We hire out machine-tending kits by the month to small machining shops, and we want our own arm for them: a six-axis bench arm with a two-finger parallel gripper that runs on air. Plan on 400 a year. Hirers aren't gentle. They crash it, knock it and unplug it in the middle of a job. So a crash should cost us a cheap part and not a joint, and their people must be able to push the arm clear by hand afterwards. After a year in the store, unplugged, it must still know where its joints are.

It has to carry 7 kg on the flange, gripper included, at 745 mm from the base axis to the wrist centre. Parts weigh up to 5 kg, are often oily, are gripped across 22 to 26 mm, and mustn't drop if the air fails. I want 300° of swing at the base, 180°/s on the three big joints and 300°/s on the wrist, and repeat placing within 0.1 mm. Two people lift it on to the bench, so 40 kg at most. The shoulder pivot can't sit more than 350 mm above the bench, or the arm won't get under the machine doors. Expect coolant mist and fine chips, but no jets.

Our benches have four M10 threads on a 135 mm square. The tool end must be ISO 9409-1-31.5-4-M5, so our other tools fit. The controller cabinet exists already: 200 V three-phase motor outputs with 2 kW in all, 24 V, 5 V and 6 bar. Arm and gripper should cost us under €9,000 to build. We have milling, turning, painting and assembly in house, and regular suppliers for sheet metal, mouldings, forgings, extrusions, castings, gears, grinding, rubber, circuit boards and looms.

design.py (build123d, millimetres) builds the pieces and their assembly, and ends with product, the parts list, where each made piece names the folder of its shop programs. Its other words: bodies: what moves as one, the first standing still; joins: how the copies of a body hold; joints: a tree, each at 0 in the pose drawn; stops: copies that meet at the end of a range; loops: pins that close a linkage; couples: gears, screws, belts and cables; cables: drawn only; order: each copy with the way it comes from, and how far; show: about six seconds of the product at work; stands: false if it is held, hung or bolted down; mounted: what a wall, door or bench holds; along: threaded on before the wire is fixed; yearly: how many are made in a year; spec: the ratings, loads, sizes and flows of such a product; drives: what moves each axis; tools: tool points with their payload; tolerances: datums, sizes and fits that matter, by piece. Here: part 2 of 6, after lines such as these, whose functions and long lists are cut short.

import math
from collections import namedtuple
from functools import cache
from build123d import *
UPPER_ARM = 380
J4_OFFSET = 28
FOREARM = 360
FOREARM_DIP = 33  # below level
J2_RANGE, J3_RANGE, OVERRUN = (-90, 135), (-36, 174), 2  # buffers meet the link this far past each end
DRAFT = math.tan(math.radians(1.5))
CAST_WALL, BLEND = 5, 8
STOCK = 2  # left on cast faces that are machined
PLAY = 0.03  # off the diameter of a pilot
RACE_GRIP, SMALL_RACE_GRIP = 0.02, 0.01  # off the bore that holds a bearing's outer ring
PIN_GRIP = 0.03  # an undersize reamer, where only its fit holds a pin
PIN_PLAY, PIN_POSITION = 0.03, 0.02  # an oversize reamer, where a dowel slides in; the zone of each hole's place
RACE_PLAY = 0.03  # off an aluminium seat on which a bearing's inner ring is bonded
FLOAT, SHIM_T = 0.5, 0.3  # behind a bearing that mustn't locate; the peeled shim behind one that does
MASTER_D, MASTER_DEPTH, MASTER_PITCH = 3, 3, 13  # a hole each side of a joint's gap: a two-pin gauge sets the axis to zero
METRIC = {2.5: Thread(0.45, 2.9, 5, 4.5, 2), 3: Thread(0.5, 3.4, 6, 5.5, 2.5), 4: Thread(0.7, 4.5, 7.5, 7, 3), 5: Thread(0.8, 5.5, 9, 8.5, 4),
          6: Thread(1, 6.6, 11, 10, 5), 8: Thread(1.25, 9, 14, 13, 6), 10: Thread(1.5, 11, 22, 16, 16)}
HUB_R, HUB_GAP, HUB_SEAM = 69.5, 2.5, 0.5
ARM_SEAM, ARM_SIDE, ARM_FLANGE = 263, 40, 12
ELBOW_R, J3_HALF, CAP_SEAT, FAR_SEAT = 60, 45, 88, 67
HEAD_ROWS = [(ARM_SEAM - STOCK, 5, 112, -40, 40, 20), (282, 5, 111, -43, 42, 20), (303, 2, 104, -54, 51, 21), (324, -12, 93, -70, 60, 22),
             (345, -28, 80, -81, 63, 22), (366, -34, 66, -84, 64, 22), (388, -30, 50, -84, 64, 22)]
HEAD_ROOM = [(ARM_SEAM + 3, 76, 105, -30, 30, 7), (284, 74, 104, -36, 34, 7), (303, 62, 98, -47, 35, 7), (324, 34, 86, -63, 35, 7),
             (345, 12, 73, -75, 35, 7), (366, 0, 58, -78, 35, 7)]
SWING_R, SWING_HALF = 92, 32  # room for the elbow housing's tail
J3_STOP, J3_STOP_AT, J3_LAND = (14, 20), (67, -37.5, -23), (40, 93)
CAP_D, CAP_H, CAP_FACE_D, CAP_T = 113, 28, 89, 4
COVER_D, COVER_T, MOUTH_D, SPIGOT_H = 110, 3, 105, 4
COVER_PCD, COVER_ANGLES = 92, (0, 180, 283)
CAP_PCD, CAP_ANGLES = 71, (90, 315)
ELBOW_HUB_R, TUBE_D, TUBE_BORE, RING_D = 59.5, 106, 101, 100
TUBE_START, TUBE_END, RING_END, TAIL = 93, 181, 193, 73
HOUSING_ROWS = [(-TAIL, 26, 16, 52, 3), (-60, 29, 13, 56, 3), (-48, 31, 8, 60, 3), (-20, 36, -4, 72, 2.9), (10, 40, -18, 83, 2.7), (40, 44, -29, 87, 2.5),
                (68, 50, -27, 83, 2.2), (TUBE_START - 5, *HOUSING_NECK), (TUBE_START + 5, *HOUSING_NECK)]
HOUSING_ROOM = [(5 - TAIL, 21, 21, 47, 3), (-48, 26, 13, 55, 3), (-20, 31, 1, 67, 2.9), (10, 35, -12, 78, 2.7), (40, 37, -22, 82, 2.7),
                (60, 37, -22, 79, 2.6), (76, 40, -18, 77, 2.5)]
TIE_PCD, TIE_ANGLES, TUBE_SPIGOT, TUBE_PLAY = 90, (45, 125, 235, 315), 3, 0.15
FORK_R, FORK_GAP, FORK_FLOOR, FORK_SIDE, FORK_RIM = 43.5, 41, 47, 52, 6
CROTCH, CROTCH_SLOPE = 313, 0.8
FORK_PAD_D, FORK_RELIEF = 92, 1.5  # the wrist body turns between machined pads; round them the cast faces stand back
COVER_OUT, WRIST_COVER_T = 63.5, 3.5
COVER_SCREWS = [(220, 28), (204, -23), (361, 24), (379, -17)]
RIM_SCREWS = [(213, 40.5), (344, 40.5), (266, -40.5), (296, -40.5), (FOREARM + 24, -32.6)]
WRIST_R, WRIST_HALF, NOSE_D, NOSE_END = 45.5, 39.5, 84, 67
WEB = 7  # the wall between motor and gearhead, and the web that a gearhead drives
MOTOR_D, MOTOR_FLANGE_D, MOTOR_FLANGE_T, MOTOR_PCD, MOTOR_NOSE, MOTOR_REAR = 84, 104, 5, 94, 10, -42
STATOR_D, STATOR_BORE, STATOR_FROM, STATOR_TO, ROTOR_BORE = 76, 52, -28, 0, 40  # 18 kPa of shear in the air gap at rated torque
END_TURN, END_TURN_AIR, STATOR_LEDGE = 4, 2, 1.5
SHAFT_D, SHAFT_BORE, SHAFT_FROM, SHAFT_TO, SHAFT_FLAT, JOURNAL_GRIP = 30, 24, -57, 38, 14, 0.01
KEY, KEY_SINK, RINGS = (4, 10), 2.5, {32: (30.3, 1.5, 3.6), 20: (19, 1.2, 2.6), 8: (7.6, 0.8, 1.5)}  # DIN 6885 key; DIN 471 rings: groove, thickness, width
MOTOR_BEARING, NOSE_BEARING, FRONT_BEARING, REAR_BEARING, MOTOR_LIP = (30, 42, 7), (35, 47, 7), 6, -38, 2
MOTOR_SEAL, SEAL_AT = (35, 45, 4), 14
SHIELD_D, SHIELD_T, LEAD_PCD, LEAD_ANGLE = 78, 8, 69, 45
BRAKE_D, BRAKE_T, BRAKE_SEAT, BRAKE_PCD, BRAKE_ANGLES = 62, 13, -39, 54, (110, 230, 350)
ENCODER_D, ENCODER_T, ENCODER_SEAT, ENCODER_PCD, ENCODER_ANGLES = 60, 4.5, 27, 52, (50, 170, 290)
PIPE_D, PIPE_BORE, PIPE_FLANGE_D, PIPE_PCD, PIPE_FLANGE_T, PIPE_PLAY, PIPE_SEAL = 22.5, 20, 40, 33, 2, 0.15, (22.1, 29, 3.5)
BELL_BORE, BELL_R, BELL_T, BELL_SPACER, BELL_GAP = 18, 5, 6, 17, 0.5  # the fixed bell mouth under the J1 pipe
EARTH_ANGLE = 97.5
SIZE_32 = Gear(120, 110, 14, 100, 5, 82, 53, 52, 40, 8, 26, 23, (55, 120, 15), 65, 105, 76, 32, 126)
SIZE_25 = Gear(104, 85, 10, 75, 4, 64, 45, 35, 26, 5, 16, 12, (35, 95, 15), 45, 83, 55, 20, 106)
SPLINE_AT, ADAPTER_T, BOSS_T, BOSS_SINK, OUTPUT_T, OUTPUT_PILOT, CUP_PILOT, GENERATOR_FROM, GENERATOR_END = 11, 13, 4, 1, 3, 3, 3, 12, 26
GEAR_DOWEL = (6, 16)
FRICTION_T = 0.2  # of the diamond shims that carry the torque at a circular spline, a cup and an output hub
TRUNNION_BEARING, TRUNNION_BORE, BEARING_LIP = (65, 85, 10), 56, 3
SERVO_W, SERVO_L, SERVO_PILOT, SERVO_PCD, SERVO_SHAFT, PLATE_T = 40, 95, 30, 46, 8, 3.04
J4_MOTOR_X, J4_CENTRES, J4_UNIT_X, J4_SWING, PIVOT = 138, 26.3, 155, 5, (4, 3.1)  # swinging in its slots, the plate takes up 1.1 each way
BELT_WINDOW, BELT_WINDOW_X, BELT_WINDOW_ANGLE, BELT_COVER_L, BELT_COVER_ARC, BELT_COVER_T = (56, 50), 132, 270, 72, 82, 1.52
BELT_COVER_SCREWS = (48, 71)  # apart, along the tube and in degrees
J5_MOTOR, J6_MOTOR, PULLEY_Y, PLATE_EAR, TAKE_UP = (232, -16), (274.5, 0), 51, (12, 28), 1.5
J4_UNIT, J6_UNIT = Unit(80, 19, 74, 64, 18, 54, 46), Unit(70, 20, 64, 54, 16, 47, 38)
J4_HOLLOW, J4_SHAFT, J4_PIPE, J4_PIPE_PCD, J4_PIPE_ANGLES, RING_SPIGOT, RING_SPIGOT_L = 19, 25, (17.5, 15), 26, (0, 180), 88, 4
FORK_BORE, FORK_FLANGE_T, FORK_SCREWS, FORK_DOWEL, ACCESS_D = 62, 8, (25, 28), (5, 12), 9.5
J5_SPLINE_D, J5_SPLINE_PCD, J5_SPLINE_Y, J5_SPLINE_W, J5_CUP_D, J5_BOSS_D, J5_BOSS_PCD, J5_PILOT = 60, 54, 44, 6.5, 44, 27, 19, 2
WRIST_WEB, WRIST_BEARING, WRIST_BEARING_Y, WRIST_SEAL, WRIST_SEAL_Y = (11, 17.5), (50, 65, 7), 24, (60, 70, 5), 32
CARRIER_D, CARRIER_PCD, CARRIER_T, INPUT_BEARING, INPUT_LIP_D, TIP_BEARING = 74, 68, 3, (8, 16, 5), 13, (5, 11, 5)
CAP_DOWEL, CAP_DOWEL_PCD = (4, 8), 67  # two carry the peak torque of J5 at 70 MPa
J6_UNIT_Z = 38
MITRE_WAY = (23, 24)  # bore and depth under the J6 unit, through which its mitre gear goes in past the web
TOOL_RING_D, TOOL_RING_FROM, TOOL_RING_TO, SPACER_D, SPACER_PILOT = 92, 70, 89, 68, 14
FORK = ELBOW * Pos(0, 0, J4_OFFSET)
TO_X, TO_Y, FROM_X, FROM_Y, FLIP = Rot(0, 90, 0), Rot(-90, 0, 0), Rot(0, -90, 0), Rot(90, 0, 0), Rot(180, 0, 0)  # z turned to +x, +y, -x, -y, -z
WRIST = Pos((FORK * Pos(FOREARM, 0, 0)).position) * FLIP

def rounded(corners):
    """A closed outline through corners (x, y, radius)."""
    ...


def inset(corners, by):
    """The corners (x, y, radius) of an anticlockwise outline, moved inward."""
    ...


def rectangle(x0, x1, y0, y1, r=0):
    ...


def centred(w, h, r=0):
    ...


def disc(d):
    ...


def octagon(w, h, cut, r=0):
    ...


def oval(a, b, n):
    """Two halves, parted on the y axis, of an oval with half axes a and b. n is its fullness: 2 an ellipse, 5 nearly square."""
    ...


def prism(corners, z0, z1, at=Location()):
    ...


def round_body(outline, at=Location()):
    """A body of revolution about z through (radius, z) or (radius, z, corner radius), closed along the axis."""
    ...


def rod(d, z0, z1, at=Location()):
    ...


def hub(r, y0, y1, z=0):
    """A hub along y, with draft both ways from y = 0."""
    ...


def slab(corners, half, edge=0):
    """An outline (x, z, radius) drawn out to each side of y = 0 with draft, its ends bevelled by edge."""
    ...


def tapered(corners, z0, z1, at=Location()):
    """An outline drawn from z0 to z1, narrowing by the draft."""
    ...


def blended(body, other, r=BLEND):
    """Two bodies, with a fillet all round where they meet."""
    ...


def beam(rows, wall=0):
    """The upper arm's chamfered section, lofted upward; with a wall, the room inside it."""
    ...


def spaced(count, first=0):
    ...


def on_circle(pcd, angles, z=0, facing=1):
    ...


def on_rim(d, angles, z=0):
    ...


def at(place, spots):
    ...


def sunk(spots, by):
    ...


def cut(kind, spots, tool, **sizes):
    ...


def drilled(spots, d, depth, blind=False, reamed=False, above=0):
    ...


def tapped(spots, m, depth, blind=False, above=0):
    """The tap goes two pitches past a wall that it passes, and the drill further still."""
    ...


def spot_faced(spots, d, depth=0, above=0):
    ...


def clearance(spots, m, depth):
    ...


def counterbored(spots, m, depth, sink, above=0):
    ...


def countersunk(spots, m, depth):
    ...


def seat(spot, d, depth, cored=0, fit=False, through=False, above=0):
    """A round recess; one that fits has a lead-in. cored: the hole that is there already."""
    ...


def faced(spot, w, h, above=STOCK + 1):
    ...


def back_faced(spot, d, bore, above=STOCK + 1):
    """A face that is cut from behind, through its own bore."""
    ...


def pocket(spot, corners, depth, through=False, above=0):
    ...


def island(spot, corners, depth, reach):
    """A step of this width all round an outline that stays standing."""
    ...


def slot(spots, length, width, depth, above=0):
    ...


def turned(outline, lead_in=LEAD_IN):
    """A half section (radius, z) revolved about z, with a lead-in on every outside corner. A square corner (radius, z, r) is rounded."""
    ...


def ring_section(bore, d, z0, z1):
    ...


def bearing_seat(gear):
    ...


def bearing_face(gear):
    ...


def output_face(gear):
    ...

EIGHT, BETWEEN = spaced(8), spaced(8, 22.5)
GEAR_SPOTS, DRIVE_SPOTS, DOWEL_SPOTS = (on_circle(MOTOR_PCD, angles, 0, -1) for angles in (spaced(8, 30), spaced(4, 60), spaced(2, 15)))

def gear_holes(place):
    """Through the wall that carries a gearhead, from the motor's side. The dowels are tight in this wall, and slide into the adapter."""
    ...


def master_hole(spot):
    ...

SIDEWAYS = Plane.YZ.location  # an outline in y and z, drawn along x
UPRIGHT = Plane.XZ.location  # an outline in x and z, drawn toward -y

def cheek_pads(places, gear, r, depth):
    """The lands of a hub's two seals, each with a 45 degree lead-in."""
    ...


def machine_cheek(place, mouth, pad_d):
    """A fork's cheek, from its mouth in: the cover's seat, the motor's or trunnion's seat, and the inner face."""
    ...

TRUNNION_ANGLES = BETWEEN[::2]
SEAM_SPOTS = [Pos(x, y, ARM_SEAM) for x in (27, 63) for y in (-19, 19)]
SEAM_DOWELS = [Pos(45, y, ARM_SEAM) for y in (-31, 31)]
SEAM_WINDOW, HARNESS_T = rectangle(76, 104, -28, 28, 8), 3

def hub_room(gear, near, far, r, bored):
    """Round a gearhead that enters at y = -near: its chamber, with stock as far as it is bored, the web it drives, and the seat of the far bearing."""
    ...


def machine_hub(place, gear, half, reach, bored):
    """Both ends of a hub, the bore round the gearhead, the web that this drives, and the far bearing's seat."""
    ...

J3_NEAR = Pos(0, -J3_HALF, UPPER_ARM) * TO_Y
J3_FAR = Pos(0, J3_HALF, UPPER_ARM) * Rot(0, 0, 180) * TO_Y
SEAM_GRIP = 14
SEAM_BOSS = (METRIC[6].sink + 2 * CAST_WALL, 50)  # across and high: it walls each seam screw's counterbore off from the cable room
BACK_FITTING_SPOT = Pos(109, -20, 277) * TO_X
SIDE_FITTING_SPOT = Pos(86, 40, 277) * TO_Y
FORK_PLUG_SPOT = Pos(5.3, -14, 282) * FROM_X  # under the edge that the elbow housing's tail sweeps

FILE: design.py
J3_MASTER = [Pos(ELBOW_R - 1, J3_HALF + (way * MASTER_PITCH - HUB_GAP) / 2, UPPER_ARM) * TO_X for way in (-1, 1)]
J3_STOP_SPOT = Pos(J3_STOP_AT) * FLIP  # under the elbow housing


def elbow_at(angle):
    """Where the elbow housing stands in the upper arm at an angle of J3."""
    return Pos(0, 0, UPPER_ARM) * Rot(0, 0, 180) * Rot(0, FOREARM_DIP - angle, 0)


ELBOW_BUFFER_SPOT = elbow_at(J3_RANGE[1] + OVERRUN) * Pos(J3_LAND[0], 0, J3_LAND[1]) * FLIP
J3_ANVIL_SPOT = elbow_at(J3_RANGE[0] - OVERRUN) * J3_STOP_SPOT * Pos(0, 0, J3_STOP[1]) * FLIP


def elbow_gap(wall=0):
    side = J3_HALF + STOCK + 1.3 * wall
    return round_body([(ELBOW_R + 8 + wall, -side, 10), (SWING_R + wall, -SWING_HALF - wall, 8), (SWING_R + wall, SWING_HALF + wall, 8), (ELBOW_R + 8 + wall, side, 10)],
                      Pos(0, 0, UPPER_ARM) * TO_Y * Rot(0, 0, -90))


def elbow_throat():
    """The gap, less the cheeks' pads and the boss that the elbow housing's stop meets."""
    boss = prism(rectangle(-9, 30, -15, 6, 3), -45, STOCK, J3_ANVIL_SPOT)
    return elbow_gap() - cheek_pads((J3_NEAR, J3_FAR), SIZE_25, ELBOW_R + 2, 2 * STOCK) - boss


@cache
def elbow_fork_skin():
    rib = ELBOW_BUFFER_SPOT * slab([(-15, 1.5, 0), (-15, -36, 0), (-3, -36, 0), (13.5, -10, 8), (13.5, 1.5, 0)], 15, 3)  # under the rear buffer
    return blended(beam(HEAD_ROWS), hub(ELBOW_R + 1, -CAP_SEAT - STOCK, FAR_SEAT + STOCK, UPPER_ARM)) + rib


@cache
def elbow_fork_room():
    with BuildPart() as room:
        add(beam(HEAD_ROOM) - elbow_gap(CAST_WALL))
        add(prism(rectangle(-40, 20, -40, 36, 3), -9, 30, ELBOW_BUFFER_SPOT), mode=Mode.SUBTRACT)
        add(rod(16, -15, 0, ELBOW_BUFFER_SPOT), mode=Mode.SUBTRACT)
        add([rod(SEAM_BOSS[0], 0, SEAM_BOSS[1], spot) for spot in SEAM_SPOTS], mode=Mode.SUBTRACT)
        add(prism(inset(SEAM_WINDOW, 1), ARM_SEAM - 10, ARM_SEAM + 8))
        for place in (J3_NEAR, J3_FAR):
            add(round_body([(MOTOR_D / 2 - STOCK, 10), (MOTOR_D / 2 - STOCK, -WEB - 1.5), (MOUTH_D / 2 - STOCK, -WEB - 1.5), (MOUTH_D / 2 - STOCK, -55)], place))
    return room.part


def make_elbow_fork():
    with BuildPart() as part:
        add(elbow_fork_skin() - elbow_throat() - elbow_fork_room())
        machine_cheek(J3_NEAR, CAP_SEAT - J3_HALF, 2 * ELBOW_R - 1)
        machine_cheek(J3_FAR, FAR_SEAT - J3_HALF, 2 * ELBOW_R - 1)
        gear_holes(J3_NEAR)
        tapped(at(J3_FAR, on_circle(MOTOR_PCD, TRUNNION_ANGLES, -WEB, -1)), 5, WEB)
        faced(Pos(58, 0, ARM_SEAM) * FLIP, 112, 84)
        spot_faced(sunk(SEAM_SPOTS, -SEAM_GRIP), METRIC[6].sink, above=45)
        clearance([spot * FLIP for spot in SEAM_SPOTS], 6, SEAM_GRIP)
        drilled([spot * FLIP for spot in SEAM_DOWELS], 5 + PIN_PLAY, 7, blind=True, reamed=True)
        for spot in (BACK_FITTING_SPOT, SIDE_FITTING_SPOT):
            spot_faced([spot], 21, above=8)
            tapped([spot], 16, 10)
        pocket(ELBOW_BUFFER_SPOT, rectangle(-34, 22, -29, 29, 7), 0, above=16)
        tapped([ELBOW_BUFFER_SPOT], 6, 10, blind=True)
        spot_faced([J3_ANVIL_SPOT], J3_STOP[0] + 6, above=12)
        tapped([FORK_PLUG_SPOT], 4, 5.5, blind=True, above=1)
        master_hole(J3_MASTER[1])
    return part.part


def cover_spigot():
    """The half section of a spigot in a cheek's mouth, with the groove of its O-ring."""
    r = (MOUTH_D - 0.1) / 2
    return [(r - 3, -SPIGOT_H), (r, -SPIGOT_H), (r, -3), (r - 1.15, -3), (r - 1.15, -1), (r, -1), (r, 0)]


def make_cheek_cover():
    with BuildPart() as part:
        turned([(0, 0), (MOUTH_D / 2 - 3.05, 0), *cover_spigot(), (COVER_D / 2, 0), (COVER_D / 2, 1), (COVER_D / 2 - 3, COVER_T), (0, COVER_T)])
        countersunk(on_circle(COVER_PCD, [-a for a in COVER_ANGLES], COVER_T), 3, COVER_T)
    return part.part


CAP_PANEL = CAP_H - 0.8


def make_elbow_cap():
    with BuildPart() as part:
        turned([(0, CAP_H - CAP_T), (CAP_FACE_D / 2 - 2, CAP_H - CAP_T), (MOUTH_D / 2 - 3.05, 6), *cover_spigot(), (CAP_D / 2, 0), (CAP_D / 2, 3),
                (CAP_D / 2 - 5.5, CAP_H - 7), (CAP_FACE_D / 2, CAP_H), (CAP_FACE_D / 2 - 2.5, CAP_H), (CAP_FACE_D / 2 - 3.3, CAP_PANEL), (0, CAP_PANEL)])
        countersunk(on_circle(CAP_PCD, [-a for a in CAP_ANGLES], CAP_PANEL), 3, CAP_PANEL - CAP_H + CAP_T)
    return part.part


# ================================================================ elbow housing
J3_OUTPUT = Pos(0, J3_HALF, 0) * FROM_Y
J4_AXIS = Pos(0, 0, J4_OFFSET) * TO_X  # z along the forearm, x down
ENTRY_SPOT = Pos(61, -47, 49) * FROM_Y  # beside the far cheek, where the conduit stays out of the fork
LOOP_SPOT = Pos(80, -49, J4_OFFSET) * FROM_Y
CREST_SPOT = Pos(72, 0, J4_OFFSET) * Rot(15, 0, 0) * Pos(0, 0, TUBE_D / 2 + 0.5)
TUBE_SEAT, ELBOW_BORED = TUBE_START + TUBE_SPIGOT, ADAPTER_T + 2
HOUSING_FACE = Pos(0, 0, J4_OFFSET) * SIDEWAYS * Pos(0, 0, TUBE_SEAT)  # inside the forearm tube; x toward the black cap, y up
JUNCTION_SPOTS, ELBOW_EARTH_SPOT = [Pos(x, -39) for x in (-11, 11)], Pos(43.5, 0) * Rot(0, 0, -90)  # on that face


def housing_body(rows):
    return Solid.make_loft([SIDEWAYS * Pos(0, (low + high) / 2, x) * Wire(oval(half, (high - low) / 2, n)) for x, half, low, high, n in rows])


@cache
def elbow_housing_skin():
    side = J3_HALF - HUB_GAP + STOCK
    body = housing_body(HOUSING_ROWS) & slab(rectangle(0.1 - TAIL, 120, -60, 120), 60)
    x, y, z = J3_STOP_AT
    pad = tapered(rectangle(x - 17, x + 11, z - STOCK - 1, z + 32, 3), 1, J3_STOP[0] / 2 - y, UPRIGHT)  # the stop stands on solid metal
    return blended(body, hub(ELBOW_HUB_R, -side, side), BLEND / 2) + round_body([(12.5, -10), (11.5, STOCK)], ENTRY_SPOT) + pad


@cache
def elbow_housing_room():
    chamber, web = hub_room(SIZE_25, J3_HALF, J3_HALF - HUB_GAP, SIZE_25.hub_bore / 2 + 0.5, ELBOW_BORED)
    top = J4_CENTRES + SERVO_W / 2 - 0.8
    side = [(20, -33, 12), (37, -14, 12), (37, 14, 8), (20, 25, 4), (19.5, top - 8, 4), (11.5, top, 4)]
    window = side + [(-y, z, r) for y, z, r in side[::-1]]
    with BuildPart() as room:
        add(housing_body(HOUSING_ROOM))
        add(prism(rectangle(J3_LAND[0] - 22, J3_LAND[0] + 20, -35, 35), 77, 90), mode=Mode.SUBTRACT)  # where the rear buffer meets it
        add(rod(TRUNNION_BEARING[1] + 3 * CAST_WALL, J3_HALF - HUB_GAP - TRUNNION_BEARING[2] - BEARING_LIP, J3_HALF, FROM_Y), mode=Mode.SUBTRACT)
        add(FLIP * chamber)
        add(FLIP * web - prism(rectangle(34, 70, 28, 70), -50, 50, UPRIGHT), mode=Mode.SUBTRACT)
        add(prism(window, 66, TUBE_START + 15, Pos(0, 0, J4_OFFSET) * SIDEWAYS))
        add(rod(14, -9, 0, CREST_SPOT), mode=Mode.SUBTRACT)
    return room.part


def make_elbow_housing():
    with BuildPart() as part:
        add(elbow_housing_skin() - elbow_housing_room())
        machine_hub(J3_OUTPUT, SIZE_25, J3_HALF - HUB_GAP, ELBOW_R + 2, ELBOW_BORED)
        faced(J4_AXIS * Pos(0, 0, TUBE_SEAT), TUBE_D + 4, TUBE_D + 4)
        island(J4_AXIS * Pos(0, 0, TUBE_SEAT), disc(TUBE_BORE - TUBE_PLAY), TUBE_SPIGOT, 5)
        pocket(HOUSING_FACE * Pos(0, J4_CENTRES), octagon(SERVO_W + 3, SERVO_W + 2.5, 8.5, 5), 14)  # round the J4 servo, over its whole take-up
        tapped(at(J4_AXIS, on_circle(TIE_PCD, TIE_ANGLES, TUBE_SEAT)), 5, 12, blind=True)
        tapped(at(HOUSING_FACE, JUNCTION_SPOTS), 3, 8, blind=True)
        tapped([HOUSING_FACE * ELBOW_EARTH_SPOT], 4, 7, blind=True)
        spot_faced([ENTRY_SPOT], 24, above=3)
        tapped([ENTRY_SPOT], 16, 13)
        spot_faced([LOOP_SPOT], 21, above=5)
        tapped([LOOP_SPOT], 16, 13)
        spot_faced([CREST_SPOT], 11, above=3)
        tapped([CREST_SPOT], 6, 9.5)
        pocket(J3_STOP_SPOT, rectangle(-9, 16, -14, 12, 5), 0, above=4)
        tapped([J3_STOP_SPOT], 5, 10, blind=True)
        master_hole(elbow_at(0).inverse() * J3_MASTER[0])
    return part.part


# ================================================================ wrist fork, its covers, and the wrist body
NEAR_SIDE, FAR_SIDE = Pos(FOREARM, 0, 0) * TO_Y, Pos(FOREARM, 0, 0) * FROM_Y  # z outward along J5
HOSE_SPOT = Pos(254, 0, 52) * Rot(0, 70, 0)
RECESS_SPOT, RECESS_BACK, RECESS_HALF = HOSE_SPOT * Pos(13, 0, 0) * FROM_X, 14, 21  # the floor of the recess round the hose boss
FORK_FACE = RING_END + RING_SPIGOT_L
FORK_SPOTS = [Pos(FORK_FACE, y * FORK_SCREWS[0], z * FORK_SCREWS[1]) * TO_X for y in (-1, 1) for z in (-1, 1)]
FORK_DOWEL_SPOT = Pos(FORK_FACE, 0, -37.5) * TO_X
ACCESS_SPOTS = sunk(FORK_SPOTS, FORK_FACE - (CROTCH - CROTCH_SLOPE * FORK_SCREWS[1] - CAST_WALL))  # a driver reaches the fork's screws through the crotch
FORK_TOP_SPOTS = [Pos(x, 0, z) for x, z in ((203, 49.5), (212, 48.8))]
J5_MASTER = Pos(FOREARM + 40.3, -FORK_SIDE, 0) * FROM_Y  # under the far cover, a pin passes through the fork into the wrist body
CARRIER_ANGLES = spaced(6, 30)
POCKET_START = 209
SERVO_WINDOW = centred(SERVO_W + 2 * TAKE_UP + 1, SERVO_W + 2, 5)
SERVO_WINDOWS = {J5_MOTOR: SERVO_WINDOW, J6_MOTOR: SERVO_WINDOW, tuple((a + b) / 2 for a, b in zip(J5_MOTOR, J6_MOTOR)): centred(SERVO_W, SERVO_W + 2 + J5_MOTOR[1], 6)}


def beside(side, points, y):
    """Spots (x, z) on the fork's near (+1) or far (-1) side."""
    return [Pos(x, side * y, z) * (TO_Y if side > 0 else FROM_Y) for x, z in points]


def plate_screws(motor):
    return [(motor[0] + x * PLATE_EAR[0], motor[1] + PLATE_EAR[1]) for x in (-1, 1)]


def fork_outline(start, r):
    return [(start, -r, 0), (FOREARM + r, -r, r - 0.5), (FOREARM + r, r, r - 0.5), (start, r, 0)]


def side_pocket():
    r = FORK_R - FORK_RIM
    return [(POCKET_START, -r, 5), (FOREARM + r, -r, r), (FOREARM + r, r, r), (POCKET_START, r, 5)]


WRIST_SERVOS = [beside(1, [J5_MOTOR], FORK_FLOOR)[0] * Rot(0, 0, 180), beside(-1, [J6_MOTOR], FORK_FLOOR)[0]]
# Each servo's leads pass over its tail and plug in under the opposite cover
PLUG_RISE, PLUG_EAR, PLUG_EAR_T = 32, Pos(-12, 0), 3
PLUG_SETBACKS = (TAKE_UP + 1, 0)  # J5's holder stands clear of the J6 motor plate over its whole take-up
SERVO_PLUGS = [servo * Pos(setback, PLUG_RISE, -2 * FORK_FLOOR) * Rot(0, 180, 0) for servo, setback in zip(WRIST_SERVOS, PLUG_SETBACKS)]
FORK_EARTH_SPOT = beside(1, [(232, 29)], FORK_FLOOR)[0]


def fork_gap(wall=0):
    """Between the fork's arms; the crotch is a vee, so that the nose can swing past it."""
    side = inset([(CROTCH - 70 * CROTCH_SLOPE, -70, 0), (420, -70, 0), (420, 70, 0), (CROTCH - 70 * CROTCH_SLOPE, 70, 0), (CROTCH, 0, 15)], -wall)
    gap = prism(side, -FORK_GAP - wall, FORK_GAP + wall, UPRIGHT)
    if wall:
        return gap
    relief = prism(rectangle(CROTCH - 1, 420, -70, 70), -FORK_GAP - FORK_RELIEF, FORK_GAP + FORK_RELIEF, UPRIGHT)
    return gap + relief - [rod(FORK_PAD_D, FORK_GAP - STOCK, FORK_SIDE, place) for place in (NEAR_SIDE, FAR_SIDE)]


def fork_trim():
    """The cone on which fork and covers run out toward the forearm ring."""
    return round_body([(RING_D / 2 - 1.5, RING_END - STOCK), (RING_D / 2 + 5, RING_END + 0.5), (80, RING_END + 10), (80, 420)], TO_X * Rot(0, 0, 180))


@cache
def wrist_fork_skin():
    with BuildPart() as skin:
        add(slab(fork_outline(RING_END - 5, FORK_R + DRAFT * FORK_SIDE), FORK_SIDE + STOCK) & fork_trim())
        add(round_body([(RING_D / 2, RING_END - STOCK), (RING_D / 2, RING_END + 12), (FORK_R - 1, 276)], TO_X * Rot(0, 0, 180)))
        add(round_body([(10, -48), (10, STOCK - 0.3), (0, STOCK)], HOSE_SPOT))
    return skin.part


@cache
def wrist_fork_room():
    (x5, z5), (x6, z6), long, high, r = J5_MOTOR, J6_MOTOR, SERVO_W / 2, SERVO_W / 2 - 1, FORK_R - CAST_WALL + 1
    window = [(x5 - long, z5 - high, 4), (x5 + long, z5 - high, 4), (x5 + long, z6 - high, 3), (x6 + long, z6 - high, 6), (x6 + long, z6 + high, 6),
              (x6 - long, z6 + high, 4), (x6 - long, z5 + high, 3), (x5 - long, z5 + high, 4)]
    with BuildPart() as room:
        add(prism(rectangle(-FORK_GAP, FORK_GAP, -r, r, 4), FORK_FACE + FORK_FLANGE_T + 1.5, CROTCH, SIDEWAYS) - fork_gap(CAST_WALL - 0.5))
        add(prism(rectangle(-RECESS_BACK - 5, 24, -RECESS_HALF - 4, RECESS_HALF + 4, 5), -CAST_WALL, 20, RECESS_SPOT), mode=Mode.SUBTRACT)
        add([rod(ACCESS_D + 1, 20, 70, spot) for spot in FORK_SPOTS])  # the driver's way past the recess
        add([rod(ACCESS_D + 7, -6, 12, spot) for spot in ACCESS_SPOTS], mode=Mode.SUBTRACT)
        add(round_body([(RING_SPIGOT / 2 - 4, RING_END - 10), (RING_SPIGOT / 2 - 4, FORK_FACE - 1.5), (FORK_BORE / 2, FORK_FACE - 1.5), (FORK_BORE / 2, POCKET_START)], TO_X))
        add(prism(window, -FORK_SIDE, FORK_SIDE, UPRIGHT))
        add(rod(J5_SPLINE_D - 2 * STOCK, -FORK_SIDE, FORK_SIDE, NEAR_SIDE))
        for y0, y1 in ((FORK_FLOOR + 1.5, FORK_SIDE + 10), (-FORK_SIDE - 10, -FORK_FLOOR - 1.5)):
            add(prism(inset(side_pocket(), 1.5), y0, y1, UPRIGHT))
        add(prism(rectangle(-6, 22, -6, 6, 5.9), -44, -12, HOSE_SPOT))
    return room.part

def make_wrist_fork():
    with BuildPart() as part:
        add(wrist_fork_skin() - fork_gap() - wrist_fork_room())
        faced(Pos(RING_END, 0, 0) * FROM_X, 112, 112)
        seat(Pos(RING_END, 0, 0) * FROM_X, RING_SPIGOT, RING_SPIGOT_L, cored=FORK_BORE, fit=True)
        back_faced(Pos(FORK_FACE + FORK_FLANGE_T, 0, 0) * TO_X, RING_SPIGOT - 4, FORK_BORE)
        clearance([spot * FLIP for spot in FORK_SPOTS], 5, FORK_FLANGE_T)
        drilled([FORK_DOWEL_SPOT * FLIP], FORK_DOWEL[0] + PIN_PLAY, FORK_FLANGE_T, reamed=True)
        drilled(ACCESS_SPOTS, ACCESS_D, 7, above=10)
        for side, place, motor in ((1, NEAR_SIDE, J5_MOTOR), (-1, FAR_SIDE, J6_MOTOR)):
            faced(place * Pos(-62, 0, FORK_SIDE), 216, 92)
            pocket(place * Pos(-FOREARM, 0, FORK_SIDE), side_pocket(), FORK_SIDE - FORK_FLOOR)
            seat(place * Pos(0, 0, FORK_FLOOR), J5_SPLINE_D, FORK_FLOOR - FORK_GAP, cored=J5_SPLINE_D - 2 * STOCK, fit=True, through=True)
            back_faced(place * Pos(0, 0, FORK_GAP) * FLIP, FORK_PAD_D + 3, J5_SPLINE_D)
            for centre, window in SERVO_WINDOWS.items():  # a servo's flange needs room behind it too
                pocket(beside(side, [centre], FORK_FLOOR)[0], window, FORK_FLOOR - FORK_GAP + (2 if centre == motor else 0.5))
            tapped(at(place, on_circle(CARRIER_PCD, CARRIER_ANGLES, FORK_FLOOR)), 3, FORK_FLOOR - FORK_GAP)
            tapped(beside(side, plate_screws(motor) + COVER_SCREWS[:1], FORK_FLOOR), 4, FORK_FLOOR - FORK_GAP)
            tapped(beside(side, COVER_SCREWS[1:2], FORK_SIDE), 4, 8.5, blind=True)
            tapped(beside(side, RIM_SCREWS, FORK_SIDE), 2.5, 6, blind=True)
        pocket(beside(-1, [J6_MOTOR], FORK_GAP)[0], octagon(SERVO_W + 2 * TAKE_UP, SERVO_W, 7.5, 5), 26)  # past the bosses in the crotch
        drilled(at(NEAR_SIDE, on_circle(CAP_DOWEL_PCD, spaced(2), FORK_FLOOR)), CAP_DOWEL[0] - PIN_GRIP, FORK_FLOOR - FORK_GAP + STOCK, reamed=True)
        tapped([plug * PLUG_EAR for plug in SERVO_PLUGS], 3, FORK_FLOOR - FORK_GAP)
        tapped([FORK_EARTH_SPOT], 4, FORK_FLOOR - FORK_GAP)
        drilled([J5_MASTER], MASTER_D, FORK_SIDE - FORK_GAP, reamed=True)
        for spot in FORK_TOP_SPOTS:
            spot_faced([spot], 8, above=1.5)
            tapped([spot], 4, 5.5, blind=True)
        for start, near, far in ((0.5, -RECESS_HALF, RECESS_HALF), (-RECESS_BACK, 10.3, RECESS_HALF), (-RECESS_BACK, -RECESS_HALF, -10.3)):
            pocket(RECESS_SPOT, rectangle(start, 22, near, far, 3.5), 0, above=12)
        spot_faced([HOSE_SPOT], 21, above=14)
        tapped([HOSE_SPOT], 12, 12)
    return part.part


COVER_BOSS_FEET = [FORK_FLOOR, FORK_SIDE, FORK_FLOOR + CARRIER_T, FORK_FLOOR + CARRIER_T]
COVER_SINK, RIM_SEAT = 2.5, FORK_SIDE + 3


def handed(shape, side):
    return shape if side > 0 else mirror(shape, Plane.XZ, mode=Mode.PRIVATE)


def wrist_cover_bosses():
    return [round_body([(4, foot - 1.5), (5, COVER_OUT - 2)], beside(1, [place], 0)[0]) for place, foot in zip(COVER_SCREWS, COVER_BOSS_FEET) if foot < FORK_SIDE]


def wrist_cover_skin(side):
    outline = fork_outline(RING_END - 12, FORK_R)
    levels = [(FORK_SIDE - STOCK, 0), (FORK_SIDE + 5, 0.4), (COVER_OUT - 2, 3.2), (COVER_OUT, 9)]
    return handed((Solid.make_loft([Plane.XZ.offset(-y) * rounded(inset(outline, by)) for y, by in levels], ruled=True) & fork_trim()) + wrist_cover_bosses(), side)


def wrist_cover_room(side):
    levels = [(FORK_SIDE - STOCK - 15, 0.6), (FORK_SIDE - STOCK, 0), (COVER_OUT - WRIST_COVER_T - 2.5, 0.4), (COVER_OUT - WRIST_COVER_T, 3)]
    room = Solid.make_loft([Plane.XZ.offset(-y) * rounded(inset(side_pocket(), by)) for y, by in levels], ruled=True)
    return handed(room - wrist_cover_bosses(), side)


def make_wrist_cover(side=1):
    with BuildPart() as part:
        add(wrist_cover_skin(side) - wrist_cover_room(side))
        land = (NEAR_SIDE if side > 0 else FAR_SIDE) * Pos(-FOREARM, 0, FORK_SIDE) * FLIP
        bosses = [(beside(side, [point_], foot)[0] * FLIP, foot) for point_, foot in zip(COVER_SCREWS, COVER_BOSS_FEET) if foot < FORK_SIDE]
        cut("land", [land], prism(inset(fork_outline(RING_END - 5, FORK_R), -3), 0, STOCK + 1) - prism(inset(side_pocket(), 0.6), 0, STOCK + 1),
            corners=inset(side_pocket(), 0.6), above=STOCK)
        spot_faced([spot for spot, foot in bosses], 9.5, above=STOCK)
        for point_, foot in zip(COVER_SCREWS, COVER_BOSS_FEET):
            spot_faced(beside(side, [point_], COVER_OUT), 8, COVER_SINK)
            clearance(beside(side, [point_], COVER_OUT - COVER_SINK), 4, COVER_OUT - COVER_SINK - foot)
        outward = [math.degrees(math.atan2(-side * z, max(x - FOREARM, 0))) for x, z in RIM_SCREWS]
        slot([spot * Rot(0, 0, a) * Pos(2, 0) for spot, a in zip(beside(side, RIM_SCREWS, COVER_OUT), outward)], 4, METRIC[2.5].sink - 0.2, COVER_OUT - RIM_SEAT)
        clearance(beside(side, RIM_SCREWS, RIM_SEAT), 2.5, RIM_SEAT - FORK_SIDE)
    return part.part


def make_far_wrist_cover():
    return make_wrist_cover(-1)


J6_ANGLES = (0, 45, 135, 180, 225, 315)
NOSE_SPOTS = on_rim(NOSE_D, spaced(4, 45), NOSE_END - 12)
J6_MASTER = [on_rim(d, [291], TOOL_RING_FROM + way * MASTER_PITCH / 2)[0] for d, way in ((NOSE_D, -1), (TOOL_RING_D, 1))]


@cache
def wrist_body_skin():
    side, r = WRIST_HALF + STOCK, WRIST_R
    with BuildPart() as skin:
        add(round_body([(r - 2, -side), (r - 1.7, -32), (r - 0.6, -29, 5), (r + 0.5, 0, 200), (r - 0.6, 29, 5), (r - 1.7, 32), (r - 2, side)], TO_Y * Rot(0, 0, 90)))
        add(round_body([(NOSE_D / 2 - 4, 5), (NOSE_D / 2 - 1, 30, 50), (NOSE_D / 2, NOSE_END + STOCK)]))
        add(blended(rod(2 * r - 5, -60, 60, TO_Y * Rot(0, 0, 90)), rod(NOSE_D - 3, 5, NOSE_END), BLEND + 2) & slab(centred(4 * r, 4 * r), WRIST_HALF + 1))
    return skin.part


@cache
def wrist_body_room():
    r, out, nose = WRIST_BEARING[1] / 2 - 3, WRIST_HALF + 10, J6_UNIT.flange_d / 2 - STOCK
    with BuildPart() as room:
        add(round_body([(r - 3, WRIST_WEB[1] + J5_PILOT + 1.5), (r, WRIST_BEARING_Y), (r, out)], TO_Y))
        add(round_body([(r, 0), (r, out)], FROM_Y))
        add(round_body([(WRIST_R - 7, 1.5 - WRIST_WEB[0], 3), (WRIST_R - 7, WRIST_BEARING_Y - 5, 3)], FROM_Y) & prism(centred(100, 100), -50, J6_UNIT_Z - 12))
        add(round_body([(8, 0), (8, J6_UNIT_Z + 1.5), (nose, J6_UNIT_Z + 1.5), (nose, NOSE_END + 10)]))
    return room.part


def make_wrist_body():
    with BuildPart() as part:
        add(wrist_body_skin() - wrist_body_room())
        for place in (TO_Y, FROM_Y):
            faced(place * Pos(0, 0, WRIST_HALF), 96, 2 * NOSE_END + 8)
            seat(place * Pos(0, 0, WRIST_HALF), WRIST_SEAL[1], WRIST_HALF - WRIST_SEAL_Y, cored=WRIST_BEARING[1] - 6, fit=True)
            seat(place * Pos(0, 0, WRIST_SEAL_Y), WRIST_BEARING[1] - RACE_GRIP, WRIST_SEAL_Y - WRIST_BEARING_Y, cored=WRIST_BEARING[1] - 6, fit=True)
        web = TO_Y * Pos(0, 0, WRIST_WEB[1])
        seat(web * Pos(0, 0, J5_PILOT), J5_CUP_D + 4, 0, above=STOCK)
        seat(web * Pos(0, 0, J5_PILOT), J5_BOSS_D, J5_PILOT, fit=True)  # centres the flexspline
        seat(web, TIP_BEARING[1] - SMALL_RACE_GRIP, TIP_BEARING[2], fit=True)
        drilled([web], 8.5, WRIST_WEB[1] - WRIST_WEB[0])
        tapped(at(web, on_circle(J5_BOSS_PCD, spaced(6))), 5, WRIST_WEB[1] - WRIST_WEB[0])
        seat(FROM_Y * Pos(0, 0, -WRIST_WEB[0]), 30, 0, above=STOCK)
        faced(Pos(0, 0, NOSE_END), NOSE_D + 4, NOSE_D + 4)
        seat(Pos(0, 0, NOSE_END), J6_UNIT.flange_d, NOSE_END - J6_UNIT_Z, cored=J6_UNIT.flange_d - 2 * STOCK, fit=True)
        seat(Pos(0, 0, J6_UNIT_Z), *MITRE_WAY, cored=16)
        tapped(on_circle(J6_UNIT.pcd, J6_ANGLES, J6_UNIT_Z), 3, 6, blind=True)
        tapped(NOSE_SPOTS, 3, (NOSE_D - J6_UNIT.flange_d) / 2 + 0.2, above=0.5)
        drilled([WRIST.inverse() * FORK * sunk([J5_MASTER], FORK_SIDE - WRIST_HALF)[0]], MASTER_D, MASTER_DEPTH, blind=True, reamed=True)
        master_hole(J6_MASTER[0])
    return part.part


# ================================================================ main motor, three alike
SHIELD_FRONT = MOTOR_REAR + SHIELD_T
SHIELD_SPOTS = on_rim(MOTOR_D, spaced(3, 20), MOTOR_REAR + SHIELD_T / 2)
BRAKE_END, BRAKE_SINK = BRAKE_SEAT - BRAKE_T, 3.5
BRAKE_SPOTS = on_circle(BRAKE_PCD, BRAKE_ANGLES, BRAKE_END, -1)
ENCODER_SPOTS = on_circle(ENCODER_PCD, ENCODER_ANGLES, BRAKE_END - ENCODER_T, -1)
SHIM_AT = REAR_BEARING + MOTOR_BEARING[2]
MOTOR_EARTH_SPOT = on_circle(MOTOR_PCD, [EARTH_ANGLE], -MOTOR_FLANGE_T, -1)[0] * Rot(0, 0, 95)


def key_spot(gear):
    return Pos(gear.generator_bore / 2, 0, WEB + (GENERATOR_FROM + GENERATOR_END) / 2) * TO_X


def flat(r, z0, z1):
    """A flat on a shaft, r from its axis on the +x side."""
    cut("flat", [Pos(r, 0, (z0 + z1) / 2) * TO_X], prism(centred(z1 - z0, 2 * r), 0, 3), length=z1 - z0, width=2 * r)


def ring_groove(r, z, ring, way=1):
    """The half section of a retaining ring's groove in a shaft of radius r, beyond a hub that ends at z."""
    root, start, end = ring[0] / 2, z - way * 0.05, z + way * (ring[1] + 0.05)
    return [(r, start), (root, start), (root, end), (r, end)]


def make_motor_housing():
    r, nose, bearing, seal, ledge = MOTOR_D / 2, (MOTOR_D - PLAY) / 2, (NOSE_BEARING[1] - RACE_GRIP) / 2, MOTOR_SEAL[1] / 2, STATOR_D / 2 - STATOR_LEDGE
    lip_r, lip, front = NOSE_BEARING[1] / 2 - MOTOR_LIP, FRONT_BEARING + NOSE_BEARING[2], SEAL_AT + MOTOR_SEAL[2]
    with BuildPart() as part:
        turned([(SHIELD_D / 2, MOTOR_REAR), (r, MOTOR_REAR), (r, -MOTOR_FLANGE_T), (MOTOR_FLANGE_D / 2, -MOTOR_FLANGE_T), (MOTOR_FLANGE_D / 2, 0), (nose, 0),
                (nose, MOTOR_NOSE), (seal + 4.5, MOTOR_NOSE), (seal + 4.5, front), (seal, front), (seal, SEAL_AT), (lip_r, SEAL_AT), (lip_r, lip),
                (bearing, lip), (bearing, FRONT_BEARING), (ledge, FRONT_BEARING), (ledge, STATOR_TO), (STATOR_D / 2, STATOR_TO),
                (STATOR_D / 2, SHIELD_FRONT), (SHIELD_D / 2, SHIELD_FRONT)])
        clearance([spot * FLIP for spot in DRIVE_SPOTS], 5, MOTOR_FLANGE_T)
        slot([spot * FLIP * Pos(3.2, 0) for spot in GEAR_SPOTS], 6, METRIC[5].sink + 0.4, MOTOR_FLANGE_T + 0.1)  # round the heads of the gearhead's screws
        tapped(on_circle(COVER_PCD, COVER_ANGLES), 3, MOTOR_FLANGE_T)
        tapped(on_circle(MOTOR_PCD, [EARTH_ANGLE]), 4, MOTOR_FLANGE_T)
        countersunk(SHIELD_SPOTS, 3, (MOTOR_D - SHIELD_D) / 2 + 0.2)
    return part.part


def make_end_shield():
    r, bearing, lip_r = (SHIELD_D - PLAY) / 2, (MOTOR_BEARING[1] - RACE_GRIP) / 2, MOTOR_BEARING[1] / 2 - MOTOR_LIP
    with BuildPart() as part:
        turned([(lip_r, BRAKE_SEAT), (BRAKE_D / 2, BRAKE_SEAT), (BRAKE_D / 2, MOTOR_REAR), (r, MOTOR_REAR), (r, SHIELD_FRONT), (bearing + 3.5, SHIELD_FRONT), (bearing + 3.5, SHIM_AT),
                (bearing, SHIM_AT), (bearing, REAR_BEARING), (lip_r, REAR_BEARING)])
        tapped(on_circle(BRAKE_PCD, BRAKE_ANGLES, BRAKE_SEAT, -1), 3, SHIELD_FRONT - BRAKE_SEAT)
        tapped(on_circle(CAP_PCD, CAP_ANGLES, MOTOR_REAR, -1), 3, SHIELD_T)
        pocket(on_circle(LEAD_PCD, [LEAD_ANGLE], MOTOR_REAR, -1)[0], rectangle(-4.5, 9, -7, 7, 3.5), SHIELD_T, through=True)  # the stator's lead may stand 6 degrees off
        tapped(sunk(SHIELD_SPOTS, (MOTOR_D - SHIELD_D) / 2), 3, 6, blind=True)
    return part.part


def make_motor_shaft(gear, stock=0):
    """stock: what is left on the journals for grinding. The wave generator is keyed, between a shoulder and a retaining ring.
    For the smaller one, the nose is solid."""
    rear, front = ((bearing[0] + JOURNAL_GRIP) / 2 for bearing in (MOTOR_BEARING, NOSE_BEARING))
    rotor, seat_r, hub_r = (ROTOR_BORE - 0.04) / 2, (ENCODER_SEAT - 0.04) / 2, (gear.generator_bore - 0.02) / 2
    nose = [(SHAFT_BORE / 2, SHAFT_TO)] if gear.generator_bore > SHAFT_BORE else [(0, SHAFT_TO), (0, FRONT_BEARING), (SHAFT_BORE / 2, FRONT_BEARING)]
    with BuildPart() as part:
        turned([(SHAFT_BORE / 2, SHAFT_FROM), (seat_r, SHAFT_FROM), (seat_r, BRAKE_END - 0.5), (rear + stock, BRAKE_END - 0.5), (rear + stock, SHIM_AT + SHIM_T), (rear + 1.7, SHIM_AT + SHIM_T),
                (rear + 1.7, STATOR_FROM - 1), (rotor, STATOR_FROM - 1), (rotor, STATOR_TO), (rotor + 1.5, STATOR_TO), (rotor + 1.5, FRONT_BEARING - 2), (front + 1.7, FRONT_BEARING - 2),
                (front + 1.7, FRONT_BEARING), (front + stock, FRONT_BEARING), (front + stock, WEB + GENERATOR_FROM), (hub_r, WEB + GENERATOR_FROM),
                *ring_groove(hub_r, WEB + GENERATOR_END, RINGS[gear.generator_bore]), (hub_r, SHAFT_TO), *nose])
        slot([key_spot(gear)], KEY[1] - KEY[0], KEY[0], KEY_SINK)
        flat(SHAFT_FLAT, BRAKE_END - 1.5, BRAKE_SEAT - 0.5)
    return part.part


def make_stator():
    r, bore, coil, low, high = (STATOR_D - 0.04) / 2, STATOR_BORE / 2, STATOR_D / 2 - STATOR_LEDGE - END_TURN_AIR, STATOR_FROM - END_TURN, STATOR_TO + END_TURN
    with BuildPart() as part:
        turned([(bore, STATOR_FROM), (bore + 1.5, STATOR_FROM), (bore + 1.5, low), (coil, low), (coil, STATOR_FROM), (r, STATOR_FROM),
                (r, STATOR_TO), (coil, STATOR_TO), (coil, high), (bore + 1.5, high), (bore + 1.5, STATOR_TO), (bore, STATOR_TO)], 0)
        add(rod(6, MOTOR_REAR - 9, STATOR_FROM - 1, on_circle(LEAD_PCD, [LEAD_ANGLE])[0]))  # lead with a keyed power plug
    return part.part


def lead_socket(angle, z0, z1):
    return prism(rectangle(ENCODER_D / 2 - 1, ENCODER_D / 2 + 7, -4, 4), z0, z1, Rot(0, 0, angle))


BRAKE_SOCKET, ENCODER_SOCKET = 20, 68


def make_brake():
    """Piloted in the end shield; its rim pilots the encoder."""
    r, bore, disc_r = (BRAKE_D - PLAY) / 2, SHAFT_D / 2 + 3.5, BRAKE_PCD / 2 - 3
    with BuildPart() as part:
        turned([(bore, BRAKE_END), (ENCODER_D / 2, BRAKE_END), (ENCODER_D / 2, BRAKE_END - 1.5), (r, BRAKE_END - 1.5), (r, BRAKE_SEAT), (bore, BRAKE_SEAT), (bore, BRAKE_SEAT - 1.8),
                (disc_r, BRAKE_SEAT - 1.8), (disc_r, BRAKE_SEAT - 4.2), (bore, BRAKE_SEAT - 4.2)], 0)
        add(lead_socket(BRAKE_SOCKET, BRAKE_END, BRAKE_END + 6))
        counterbored(BRAKE_SPOTS, 3, BRAKE_T, BRAKE_SINK)
        tapped(sunk(ENCODER_SPOTS, ENCODER_T), 2.5, 5, blind=True)
    return part.part


def make_brake_disc():
    bore, r, disc_r = SHAFT_D / 2 + 0.02, SHAFT_D / 2 + 3, BRAKE_PCD / 2 - 3.5
    with BuildPart() as part:
        turned([(bore, BRAKE_END + 1), (r, BRAKE_END + 1), (r, BRAKE_SEAT - 4), (disc_r, BRAKE_SEAT - 4), (disc_r, BRAKE_SEAT - 2), (r, BRAKE_SEAT - 2),
                (r, BRAKE_SEAT - 1), (bore, BRAKE_SEAT - 1)], 0)
        add(prism(rectangle(SHAFT_FLAT + 0.02, SHAFT_D / 2 + 1, -6, 6), BRAKE_END + 1, BRAKE_SEAT - 1))
    return part.part


def make_encoder():
    with BuildPart() as part:
        turned(ring_section(43, ENCODER_D - PLAY, BRAKE_END - ENCODER_T, BRAKE_END), 0)
        add(lead_socket(ENCODER_SOCKET, BRAKE_END - ENCODER_T, BRAKE_END - 1.7))
        clearance(ENCODER_SPOTS, 2.5, ENCODER_T)
    return part.part


def make_ring(bore, d, z0, z1, lead_in=0):
    with BuildPart() as part:
        turned(ring_section(bore, d, z0, z1), lead_in)
    return part.part


def race(bearing):
    """The diameter at which a ball bearing's two rings are parted."""
    return bearing[0] + 0.32 * (bearing[1] - bearing[0])


def make_inner_ring(bearing):
    return make_ring(bearing[0], race(bearing), 0, bearing[2], 0.2)


def make_outer_ring(bearing):
    return make_ring(race(bearing) + 0.1, bearing[1], 0, bearing[2], 0.2)


# ================================================================ gearheads: size 32 at J1 and J2, size 25 at J3
PIPE_ANGLES = BETWEEN[::4]


def spline_spots(gear):
    recessed = gear.spline_pcd < MOTOR_D
    return on_circle(gear.spline_pcd, EIGHT, (MOTOR_NOSE - WEB + 0.5) * recessed, -1)


def bearing_spots(gear):
    return on_circle(gear.outer_pcd, BETWEEN, bearing_face(gear))


def cup_spots(gear):
    return on_circle(gear.boss_pcd, EIGHT, gear.cup_end - BOSS_T, -1)


def head_sink(gear):
    return gear.m + 0.4


def make_adapter(gear):
    floor, face = MOTOR_NOSE - WEB + 0.5, SPLINE_AT - FRICTION_T
    inside = [(gear.cup_d / 2 + 0.5, face), (gear.cup_d / 2 + 0.5, floor), (MOTOR_D / 2, floor)] if gear.spline_pcd < MOTOR_D else [(MOTOR_D / 2, face)]
    wall = face if gear.spline_d > MOTOR_PCD else ADAPTER_T
    with BuildPart() as part:
        turned([(MOTOR_D / 2, 0), (gear.outside / 2, 0), (gear.outside / 2, ADAPTER_T), (gear.spline_d / 2, ADAPTER_T), (gear.spline_d / 2, face), *inside])
        counterbored(spline_spots(gear), gear.m, face - spline_spots(gear)[0].position.Z, head_sink(gear))
        tapped(GEAR_SPOTS + DRIVE_SPOTS, 5, wall)
        drilled(DOWEL_SPOTS, GEAR_DOWEL[0] + PIN_PLAY, wall, reamed=True)
    return part.part


def make_gear_housing(gear):
    r, floor, inner, start, top = gear.bearing[1] / 2 + 2, SPLINE_AT + gear.spline_w, gear.cup_d / 2 + 1.7, ADAPTER_T + 0.3, bearing_seat(gear)
    with BuildPart() as part:
        turned([(gear.spline_d / 2, start), (r, start), (r, top + 3), (gear.bearing[1] / 2, top + 3), (gear.bearing[1] / 2, top), (inner, top), (inner, floor), (gear.spline_d / 2, floor)])
        tapped(on_circle(gear.spline_pcd, EIGHT, floor, -1), gear.m, 2 * gear.m + 2, blind=True)
        tapped(on_circle(gear.outer_pcd, BETWEEN, top), gear.m, 3 * gear.m, blind=True)
    return part.part


def make_output_hub(gear):
    """Its spigots centre the flexspline, the main bearing and the link."""
    start, under, face, top = gear.cup_end + FRICTION_T, output_face(gear) - OUTPUT_T, output_face(gear) - FRICTION_T, output_face(gear) + OUTPUT_PILOT
    spigot, pilot, cup, tip = (gear.bearing[0] - PLAY) / 2, (gear.boss_d - PLAY) / 2, (gear.cup_bore - 0.02) / 2, gear.cup_end - CUP_PILOT
    with BuildPart() as part:
        turned([(gear.bore / 2, tip), (cup, tip), (cup, start), (spigot, start), (spigot, under), (gear.flange_d / 2, under), (gear.flange_d / 2, face),
                (pilot, face), (pilot, top), (gear.bore / 2, top)])
        tapped(on_circle(gear.boss_pcd, EIGHT, top), gear.boss_m, top - start)
        clearance(on_circle(gear.inner_pcd, BETWEEN, face), gear.m, face - under)
        if gear is SIZE_32:
            tapped(on_circle(PIPE_PCD, PIPE_ANGLES, top), 3, 7, blind=True)
    return part.part


def make_friction_shim(bore, d, z, pcd, angles, m):
    with BuildPart() as part:
        turned(ring_section(bore, d, z, z + FRICTION_T), 0)
        clearance(on_circle(pcd, angles, z + FRICTION_T), m, FRICTION_T)
    return part.part


def make_cup_shim(gear):
    return make_friction_shim(gear.cup_bore + 0.5, gear.boss_d - 0.5, gear.cup_end, gear.boss_pcd, EIGHT, gear.boss_m)


def make_spline_shim(gear):
    return make_friction_shim(gear.cup_d + 2, gear.spline_d - 0.2, SPLINE_AT - FRICTION_T, gear.spline_pcd, EIGHT, gear.m)


def make_output_shim(gear):
    return make_friction_shim(gear.boss_d + 0.2, gear.flange_d, output_face(gear) - FRICTION_T, gear.inner_pcd, BETWEEN, gear.m)


def make_circular_spline(gear):
    with BuildPart() as part:
        turned(ring_section(gear.cup_d + 0.1, gear.spline_d - 0.02, SPLINE_AT, SPLINE_AT + gear.spline_w))
        clearance(on_circle(gear.spline_pcd, EIGHT, SPLINE_AT, -1), gear.m, gear.spline_w)
    return part.part


def cup_section(d, rim, end, boss_d, boss_t, bore):
    """A flexspline from its rim to the face of its boss."""
    way = math.copysign(1, end - rim)
    return [(d / 2 - 1, rim), (d / 2, rim), (d / 2, end - way * (boss_t - 1)), (boss_d / 2, end - way * (boss_t - 1)), (boss_d / 2, end), (bore / 2, end),
            (bore / 2, end - way * boss_t), (d / 2 - 1, end - way * boss_t)]


def make_flexspline(gear):
    with BuildPart() as part:
        turned(cup_section(gear.cup_d, SPLINE_AT + 0.5, gear.cup_end, min(gear.boss_d, gear.bearing[0] - 1), BOSS_T, gear.cup_bore), 0)
        clearance(cup_spots(gear), gear.boss_m, BOSS_T)
    return part.part


def make_wave_generator(gear):
    r, end, bore = gear.cup_d / 2 - 1.05, SPLINE_AT + gear.spline_w - 1, gear.generator_bore / 2
    with BuildPart() as part:
        turned([(bore, GENERATOR_FROM), (r, GENERATOR_FROM), (r, end), (bore + 6, end), (bore + 6, GENERATOR_END), (bore, GENERATOR_END)])
        pocket(Pos(bore, 0, GENERATOR_END), centred(2 * (KEY[0] - KEY_SINK + 0.3), KEY[0] + 0.02), GENERATOR_END - GENERATOR_FROM, through=True)  # keyway
    return part.part


def roller_track(gear):
    return (gear.inner_pcd + gear.outer_pcd) / 2 - 0.5


def inner_ring_spots(gear):
    return on_circle(gear.inner_pcd, BETWEEN, bearing_face(gear))


def make_roller_inner_ring(gear):
    with BuildPart() as part:
        turned(ring_section(gear.bearing[0], roller_track(gear), bearing_seat(gear), bearing_face(gear)))
        tapped(inner_ring_spots(gear), gear.m, gear.bearing[2])
    return part.part


def make_roller_outer_ring(gear):
    with BuildPart() as part:
        turned(ring_section(roller_track(gear) + 0.1, gear.bearing[1] - 0.02, bearing_seat(gear), bearing_face(gear)))
        counterbored(bearing_spots(gear), gear.m, gear.bearing[2], head_sink(gear))
    return part.part


def make_trunnion():
    """It slides by hand into its bearing, so no force passes through the balls. A medium-strength retaining compound sets
    where the main bearing has put the ring, and keeps the seat from fretting"""
    r, seat_r, start = (MOTOR_D - PLAY) / 2, (TRUNNION_BEARING[0] - RACE_PLAY) / 2, WEB + HUB_GAP
    with BuildPart() as part:
        turned([(TRUNNION_BORE / 2 + 8, -MOTOR_FLANGE_T), (MOTOR_FLANGE_D / 2, -MOTOR_FLANGE_T), (MOTOR_FLANGE_D / 2, 0), (r, 0), (r, WEB), (seat_r + 2.5, WEB), (seat_r + 2.5, start - FLOAT),
                (seat_r, start - FLOAT), (seat_r, start + TRUNNION_BEARING[2]), (TRUNNION_BORE / 2, start + TRUNNION_BEARING[2]), (TRUNNION_BORE / 2, 3)])
        clearance(on_circle(MOTOR_PCD, TRUNNION_ANGLES), 5, MOTOR_FLANGE_T)
        tapped(on_circle(COVER_PCD, COVER_ANGLES), 3, MOTOR_FLANGE_T)
    return part.part


BELL_TOP = MOTOR_REAR - BELL_SPACER
BELL_SPOTS = on_circle(CAP_PCD, CAP_ANGLES, BELL_TOP - BELL_T, -1)
J1_PIPE_END, J1_PIPE_TOP = BELL_TOP + BELL_GAP - WEB, output_face(SIZE_32) + OUTPUT_PILOT + PIPE_FLANGE_T
J1_PIPE_SPOTS = on_circle(PIPE_PCD, PIPE_ANGLES, J1_PIPE_TOP)


def make_base_pipe():
    top, under, pilot, bore = J1_PIPE_TOP, J1_PIPE_TOP - PIPE_FLANGE_T, (SIZE_32.bore - PIPE_PLAY) / 2, PIPE_BORE / 2
    with BuildPart() as part:
        turned([(bore, J1_PIPE_END), (PIPE_D / 2, J1_PIPE_END), (PIPE_D / 2, under - 16), (pilot, under - 15), (pilot, under), (PIPE_FLANGE_D / 2, under), (PIPE_FLANGE_D / 2, top),
                (bore + 1.5, top), (bore, top - 3)])
        clearance(J1_PIPE_SPOTS, 3, PIPE_FLANGE_T)
    return part.part


def make_bell_mouth():
    """It stands still under the turning pipe. The harness bends over it, and its throat keeps the cores off the pipe's lip."""
    with BuildPart() as part:
        turned([(BELL_BORE / 2, BELL_TOP - BELL_T, BELL_R), (SHIELD_D / 2, BELL_TOP - BELL_T), (SHIELD_D / 2, BELL_TOP), (BELL_BORE / 2, BELL_TOP)], 0.3)
        clearance(BELL_SPOTS, 3, BELL_T)
    return part.part


# ================================================================ forearm and J4
J4_FLANGE_END = J4_UNIT_X + J4_UNIT.flange_l
J4_OUTPUT = J4_FLANGE_END + J4_UNIT.output_l
RING_WEB, PULLEY_OUT = 5, PULLEY_Y - FORK_FLOOR
TIE_SINK = 5.5
TIE_SPOTS = on_circle(TIE_PCD, TIE_ANGLES, TUBE_END)
TUBE_PLUG_SPOT = on_rim(TUBE_D - 1, [195], TUBE_END - 6)
BELT_WINDOW_SPOT = on_rim(TUBE_D, [BELT_WINDOW_ANGLE], BELT_WINDOW_X)[0]  # to measure and set the J4 belt's tension, and to plug in its servo
BELT_COVER_SPOTS = [spot for x in (-1, 1) for spot in on_rim(TUBE_D, [BELT_WINDOW_ANGLE + a * BELT_COVER_SCREWS[1] / 2 for a in (-1, 1)], BELT_WINDOW_X + x * BELT_COVER_SCREWS[0] / 2)]
J4_MASTER = [on_rim(d, [270], TUBE_END + 0.5 + way * MASTER_PITCH / 2)[0] for d, way in ((TUBE_D, -1), (RING_D, 1))]
PLATE_SPOTS = on_circle(62, (120, 240, 280))  # the pivot, and two screws beside the window
J4_SERVO = Pos(-J4_CENTRES, 0, J4_MOTOR_X) * Rot(0, 0, -90)  # its sockets face down
SERVO_SPOTS = on_circle(SERVO_PCD, (45, 225))

def make_forearm_tube():
    wall = TUBE_END - 12
    with BuildPart() as part:
        turned([(TUBE_BORE / 2, TUBE_START), (TUBE_D / 2, TUBE_START), (TUBE_D / 2, TUBE_END), (J4_UNIT.output_d / 2 + 1, TUBE_END), (J4_UNIT.output_d / 2 + 1, J4_FLANGE_END),
                (J4_UNIT.flange_d / 2, J4_FLANGE_END), (J4_UNIT.flange_d / 2, wall), (TUBE_BORE / 2, wall)])
        counterbored(TIE_SPOTS, 5, TUBE_END - wall, TIE_SINK)
        tapped(on_circle(J4_UNIT.pcd, BETWEEN, TUBE_END), 3, TUBE_END - J4_FLANGE_END)
        spot_faced(TUBE_PLUG_SPOT, 8, above=1)
        tapped(TUBE_PLUG_SPOT, 4, 6, blind=True)
        pocket(BELT_WINDOW_SPOT, centred(*BELT_WINDOW, 7), 10, through=True)
        tapped(BELT_COVER_SPOTS, 3, (TUBE_D - TUBE_BORE) / 2)
        master_hole(J4_MASTER[0])
    return part.part


BELT_COVER_CORNER = 4


def make_belt_cover():
    r, start = TUBE_D / 2, Rot(0, 0, BELT_WINDOW_ANGLE - BELT_COVER_ARC / 2)
    with BuildPart() as part:
        revolve(start * Plane.XZ.location * Face(rounded(rectangle(r, r + BELT_COVER_T, BELT_WINDOW_X - BELT_COVER_L / 2, BELT_WINDOW_X + BELT_COVER_L / 2))), Axis.Z, BELT_COVER_ARC)
        fillet(part.edges().group_by(SortBy.LENGTH)[0], BELT_COVER_CORNER)
        clearance(sunk(BELT_COVER_SPOTS, -BELT_COVER_T), 3, BELT_COVER_T + 0.1)
    return part.part


RING_SPOTS = on_circle(J4_UNIT.output_pcd, BETWEEN, J4_OUTPUT + RING_WEB)
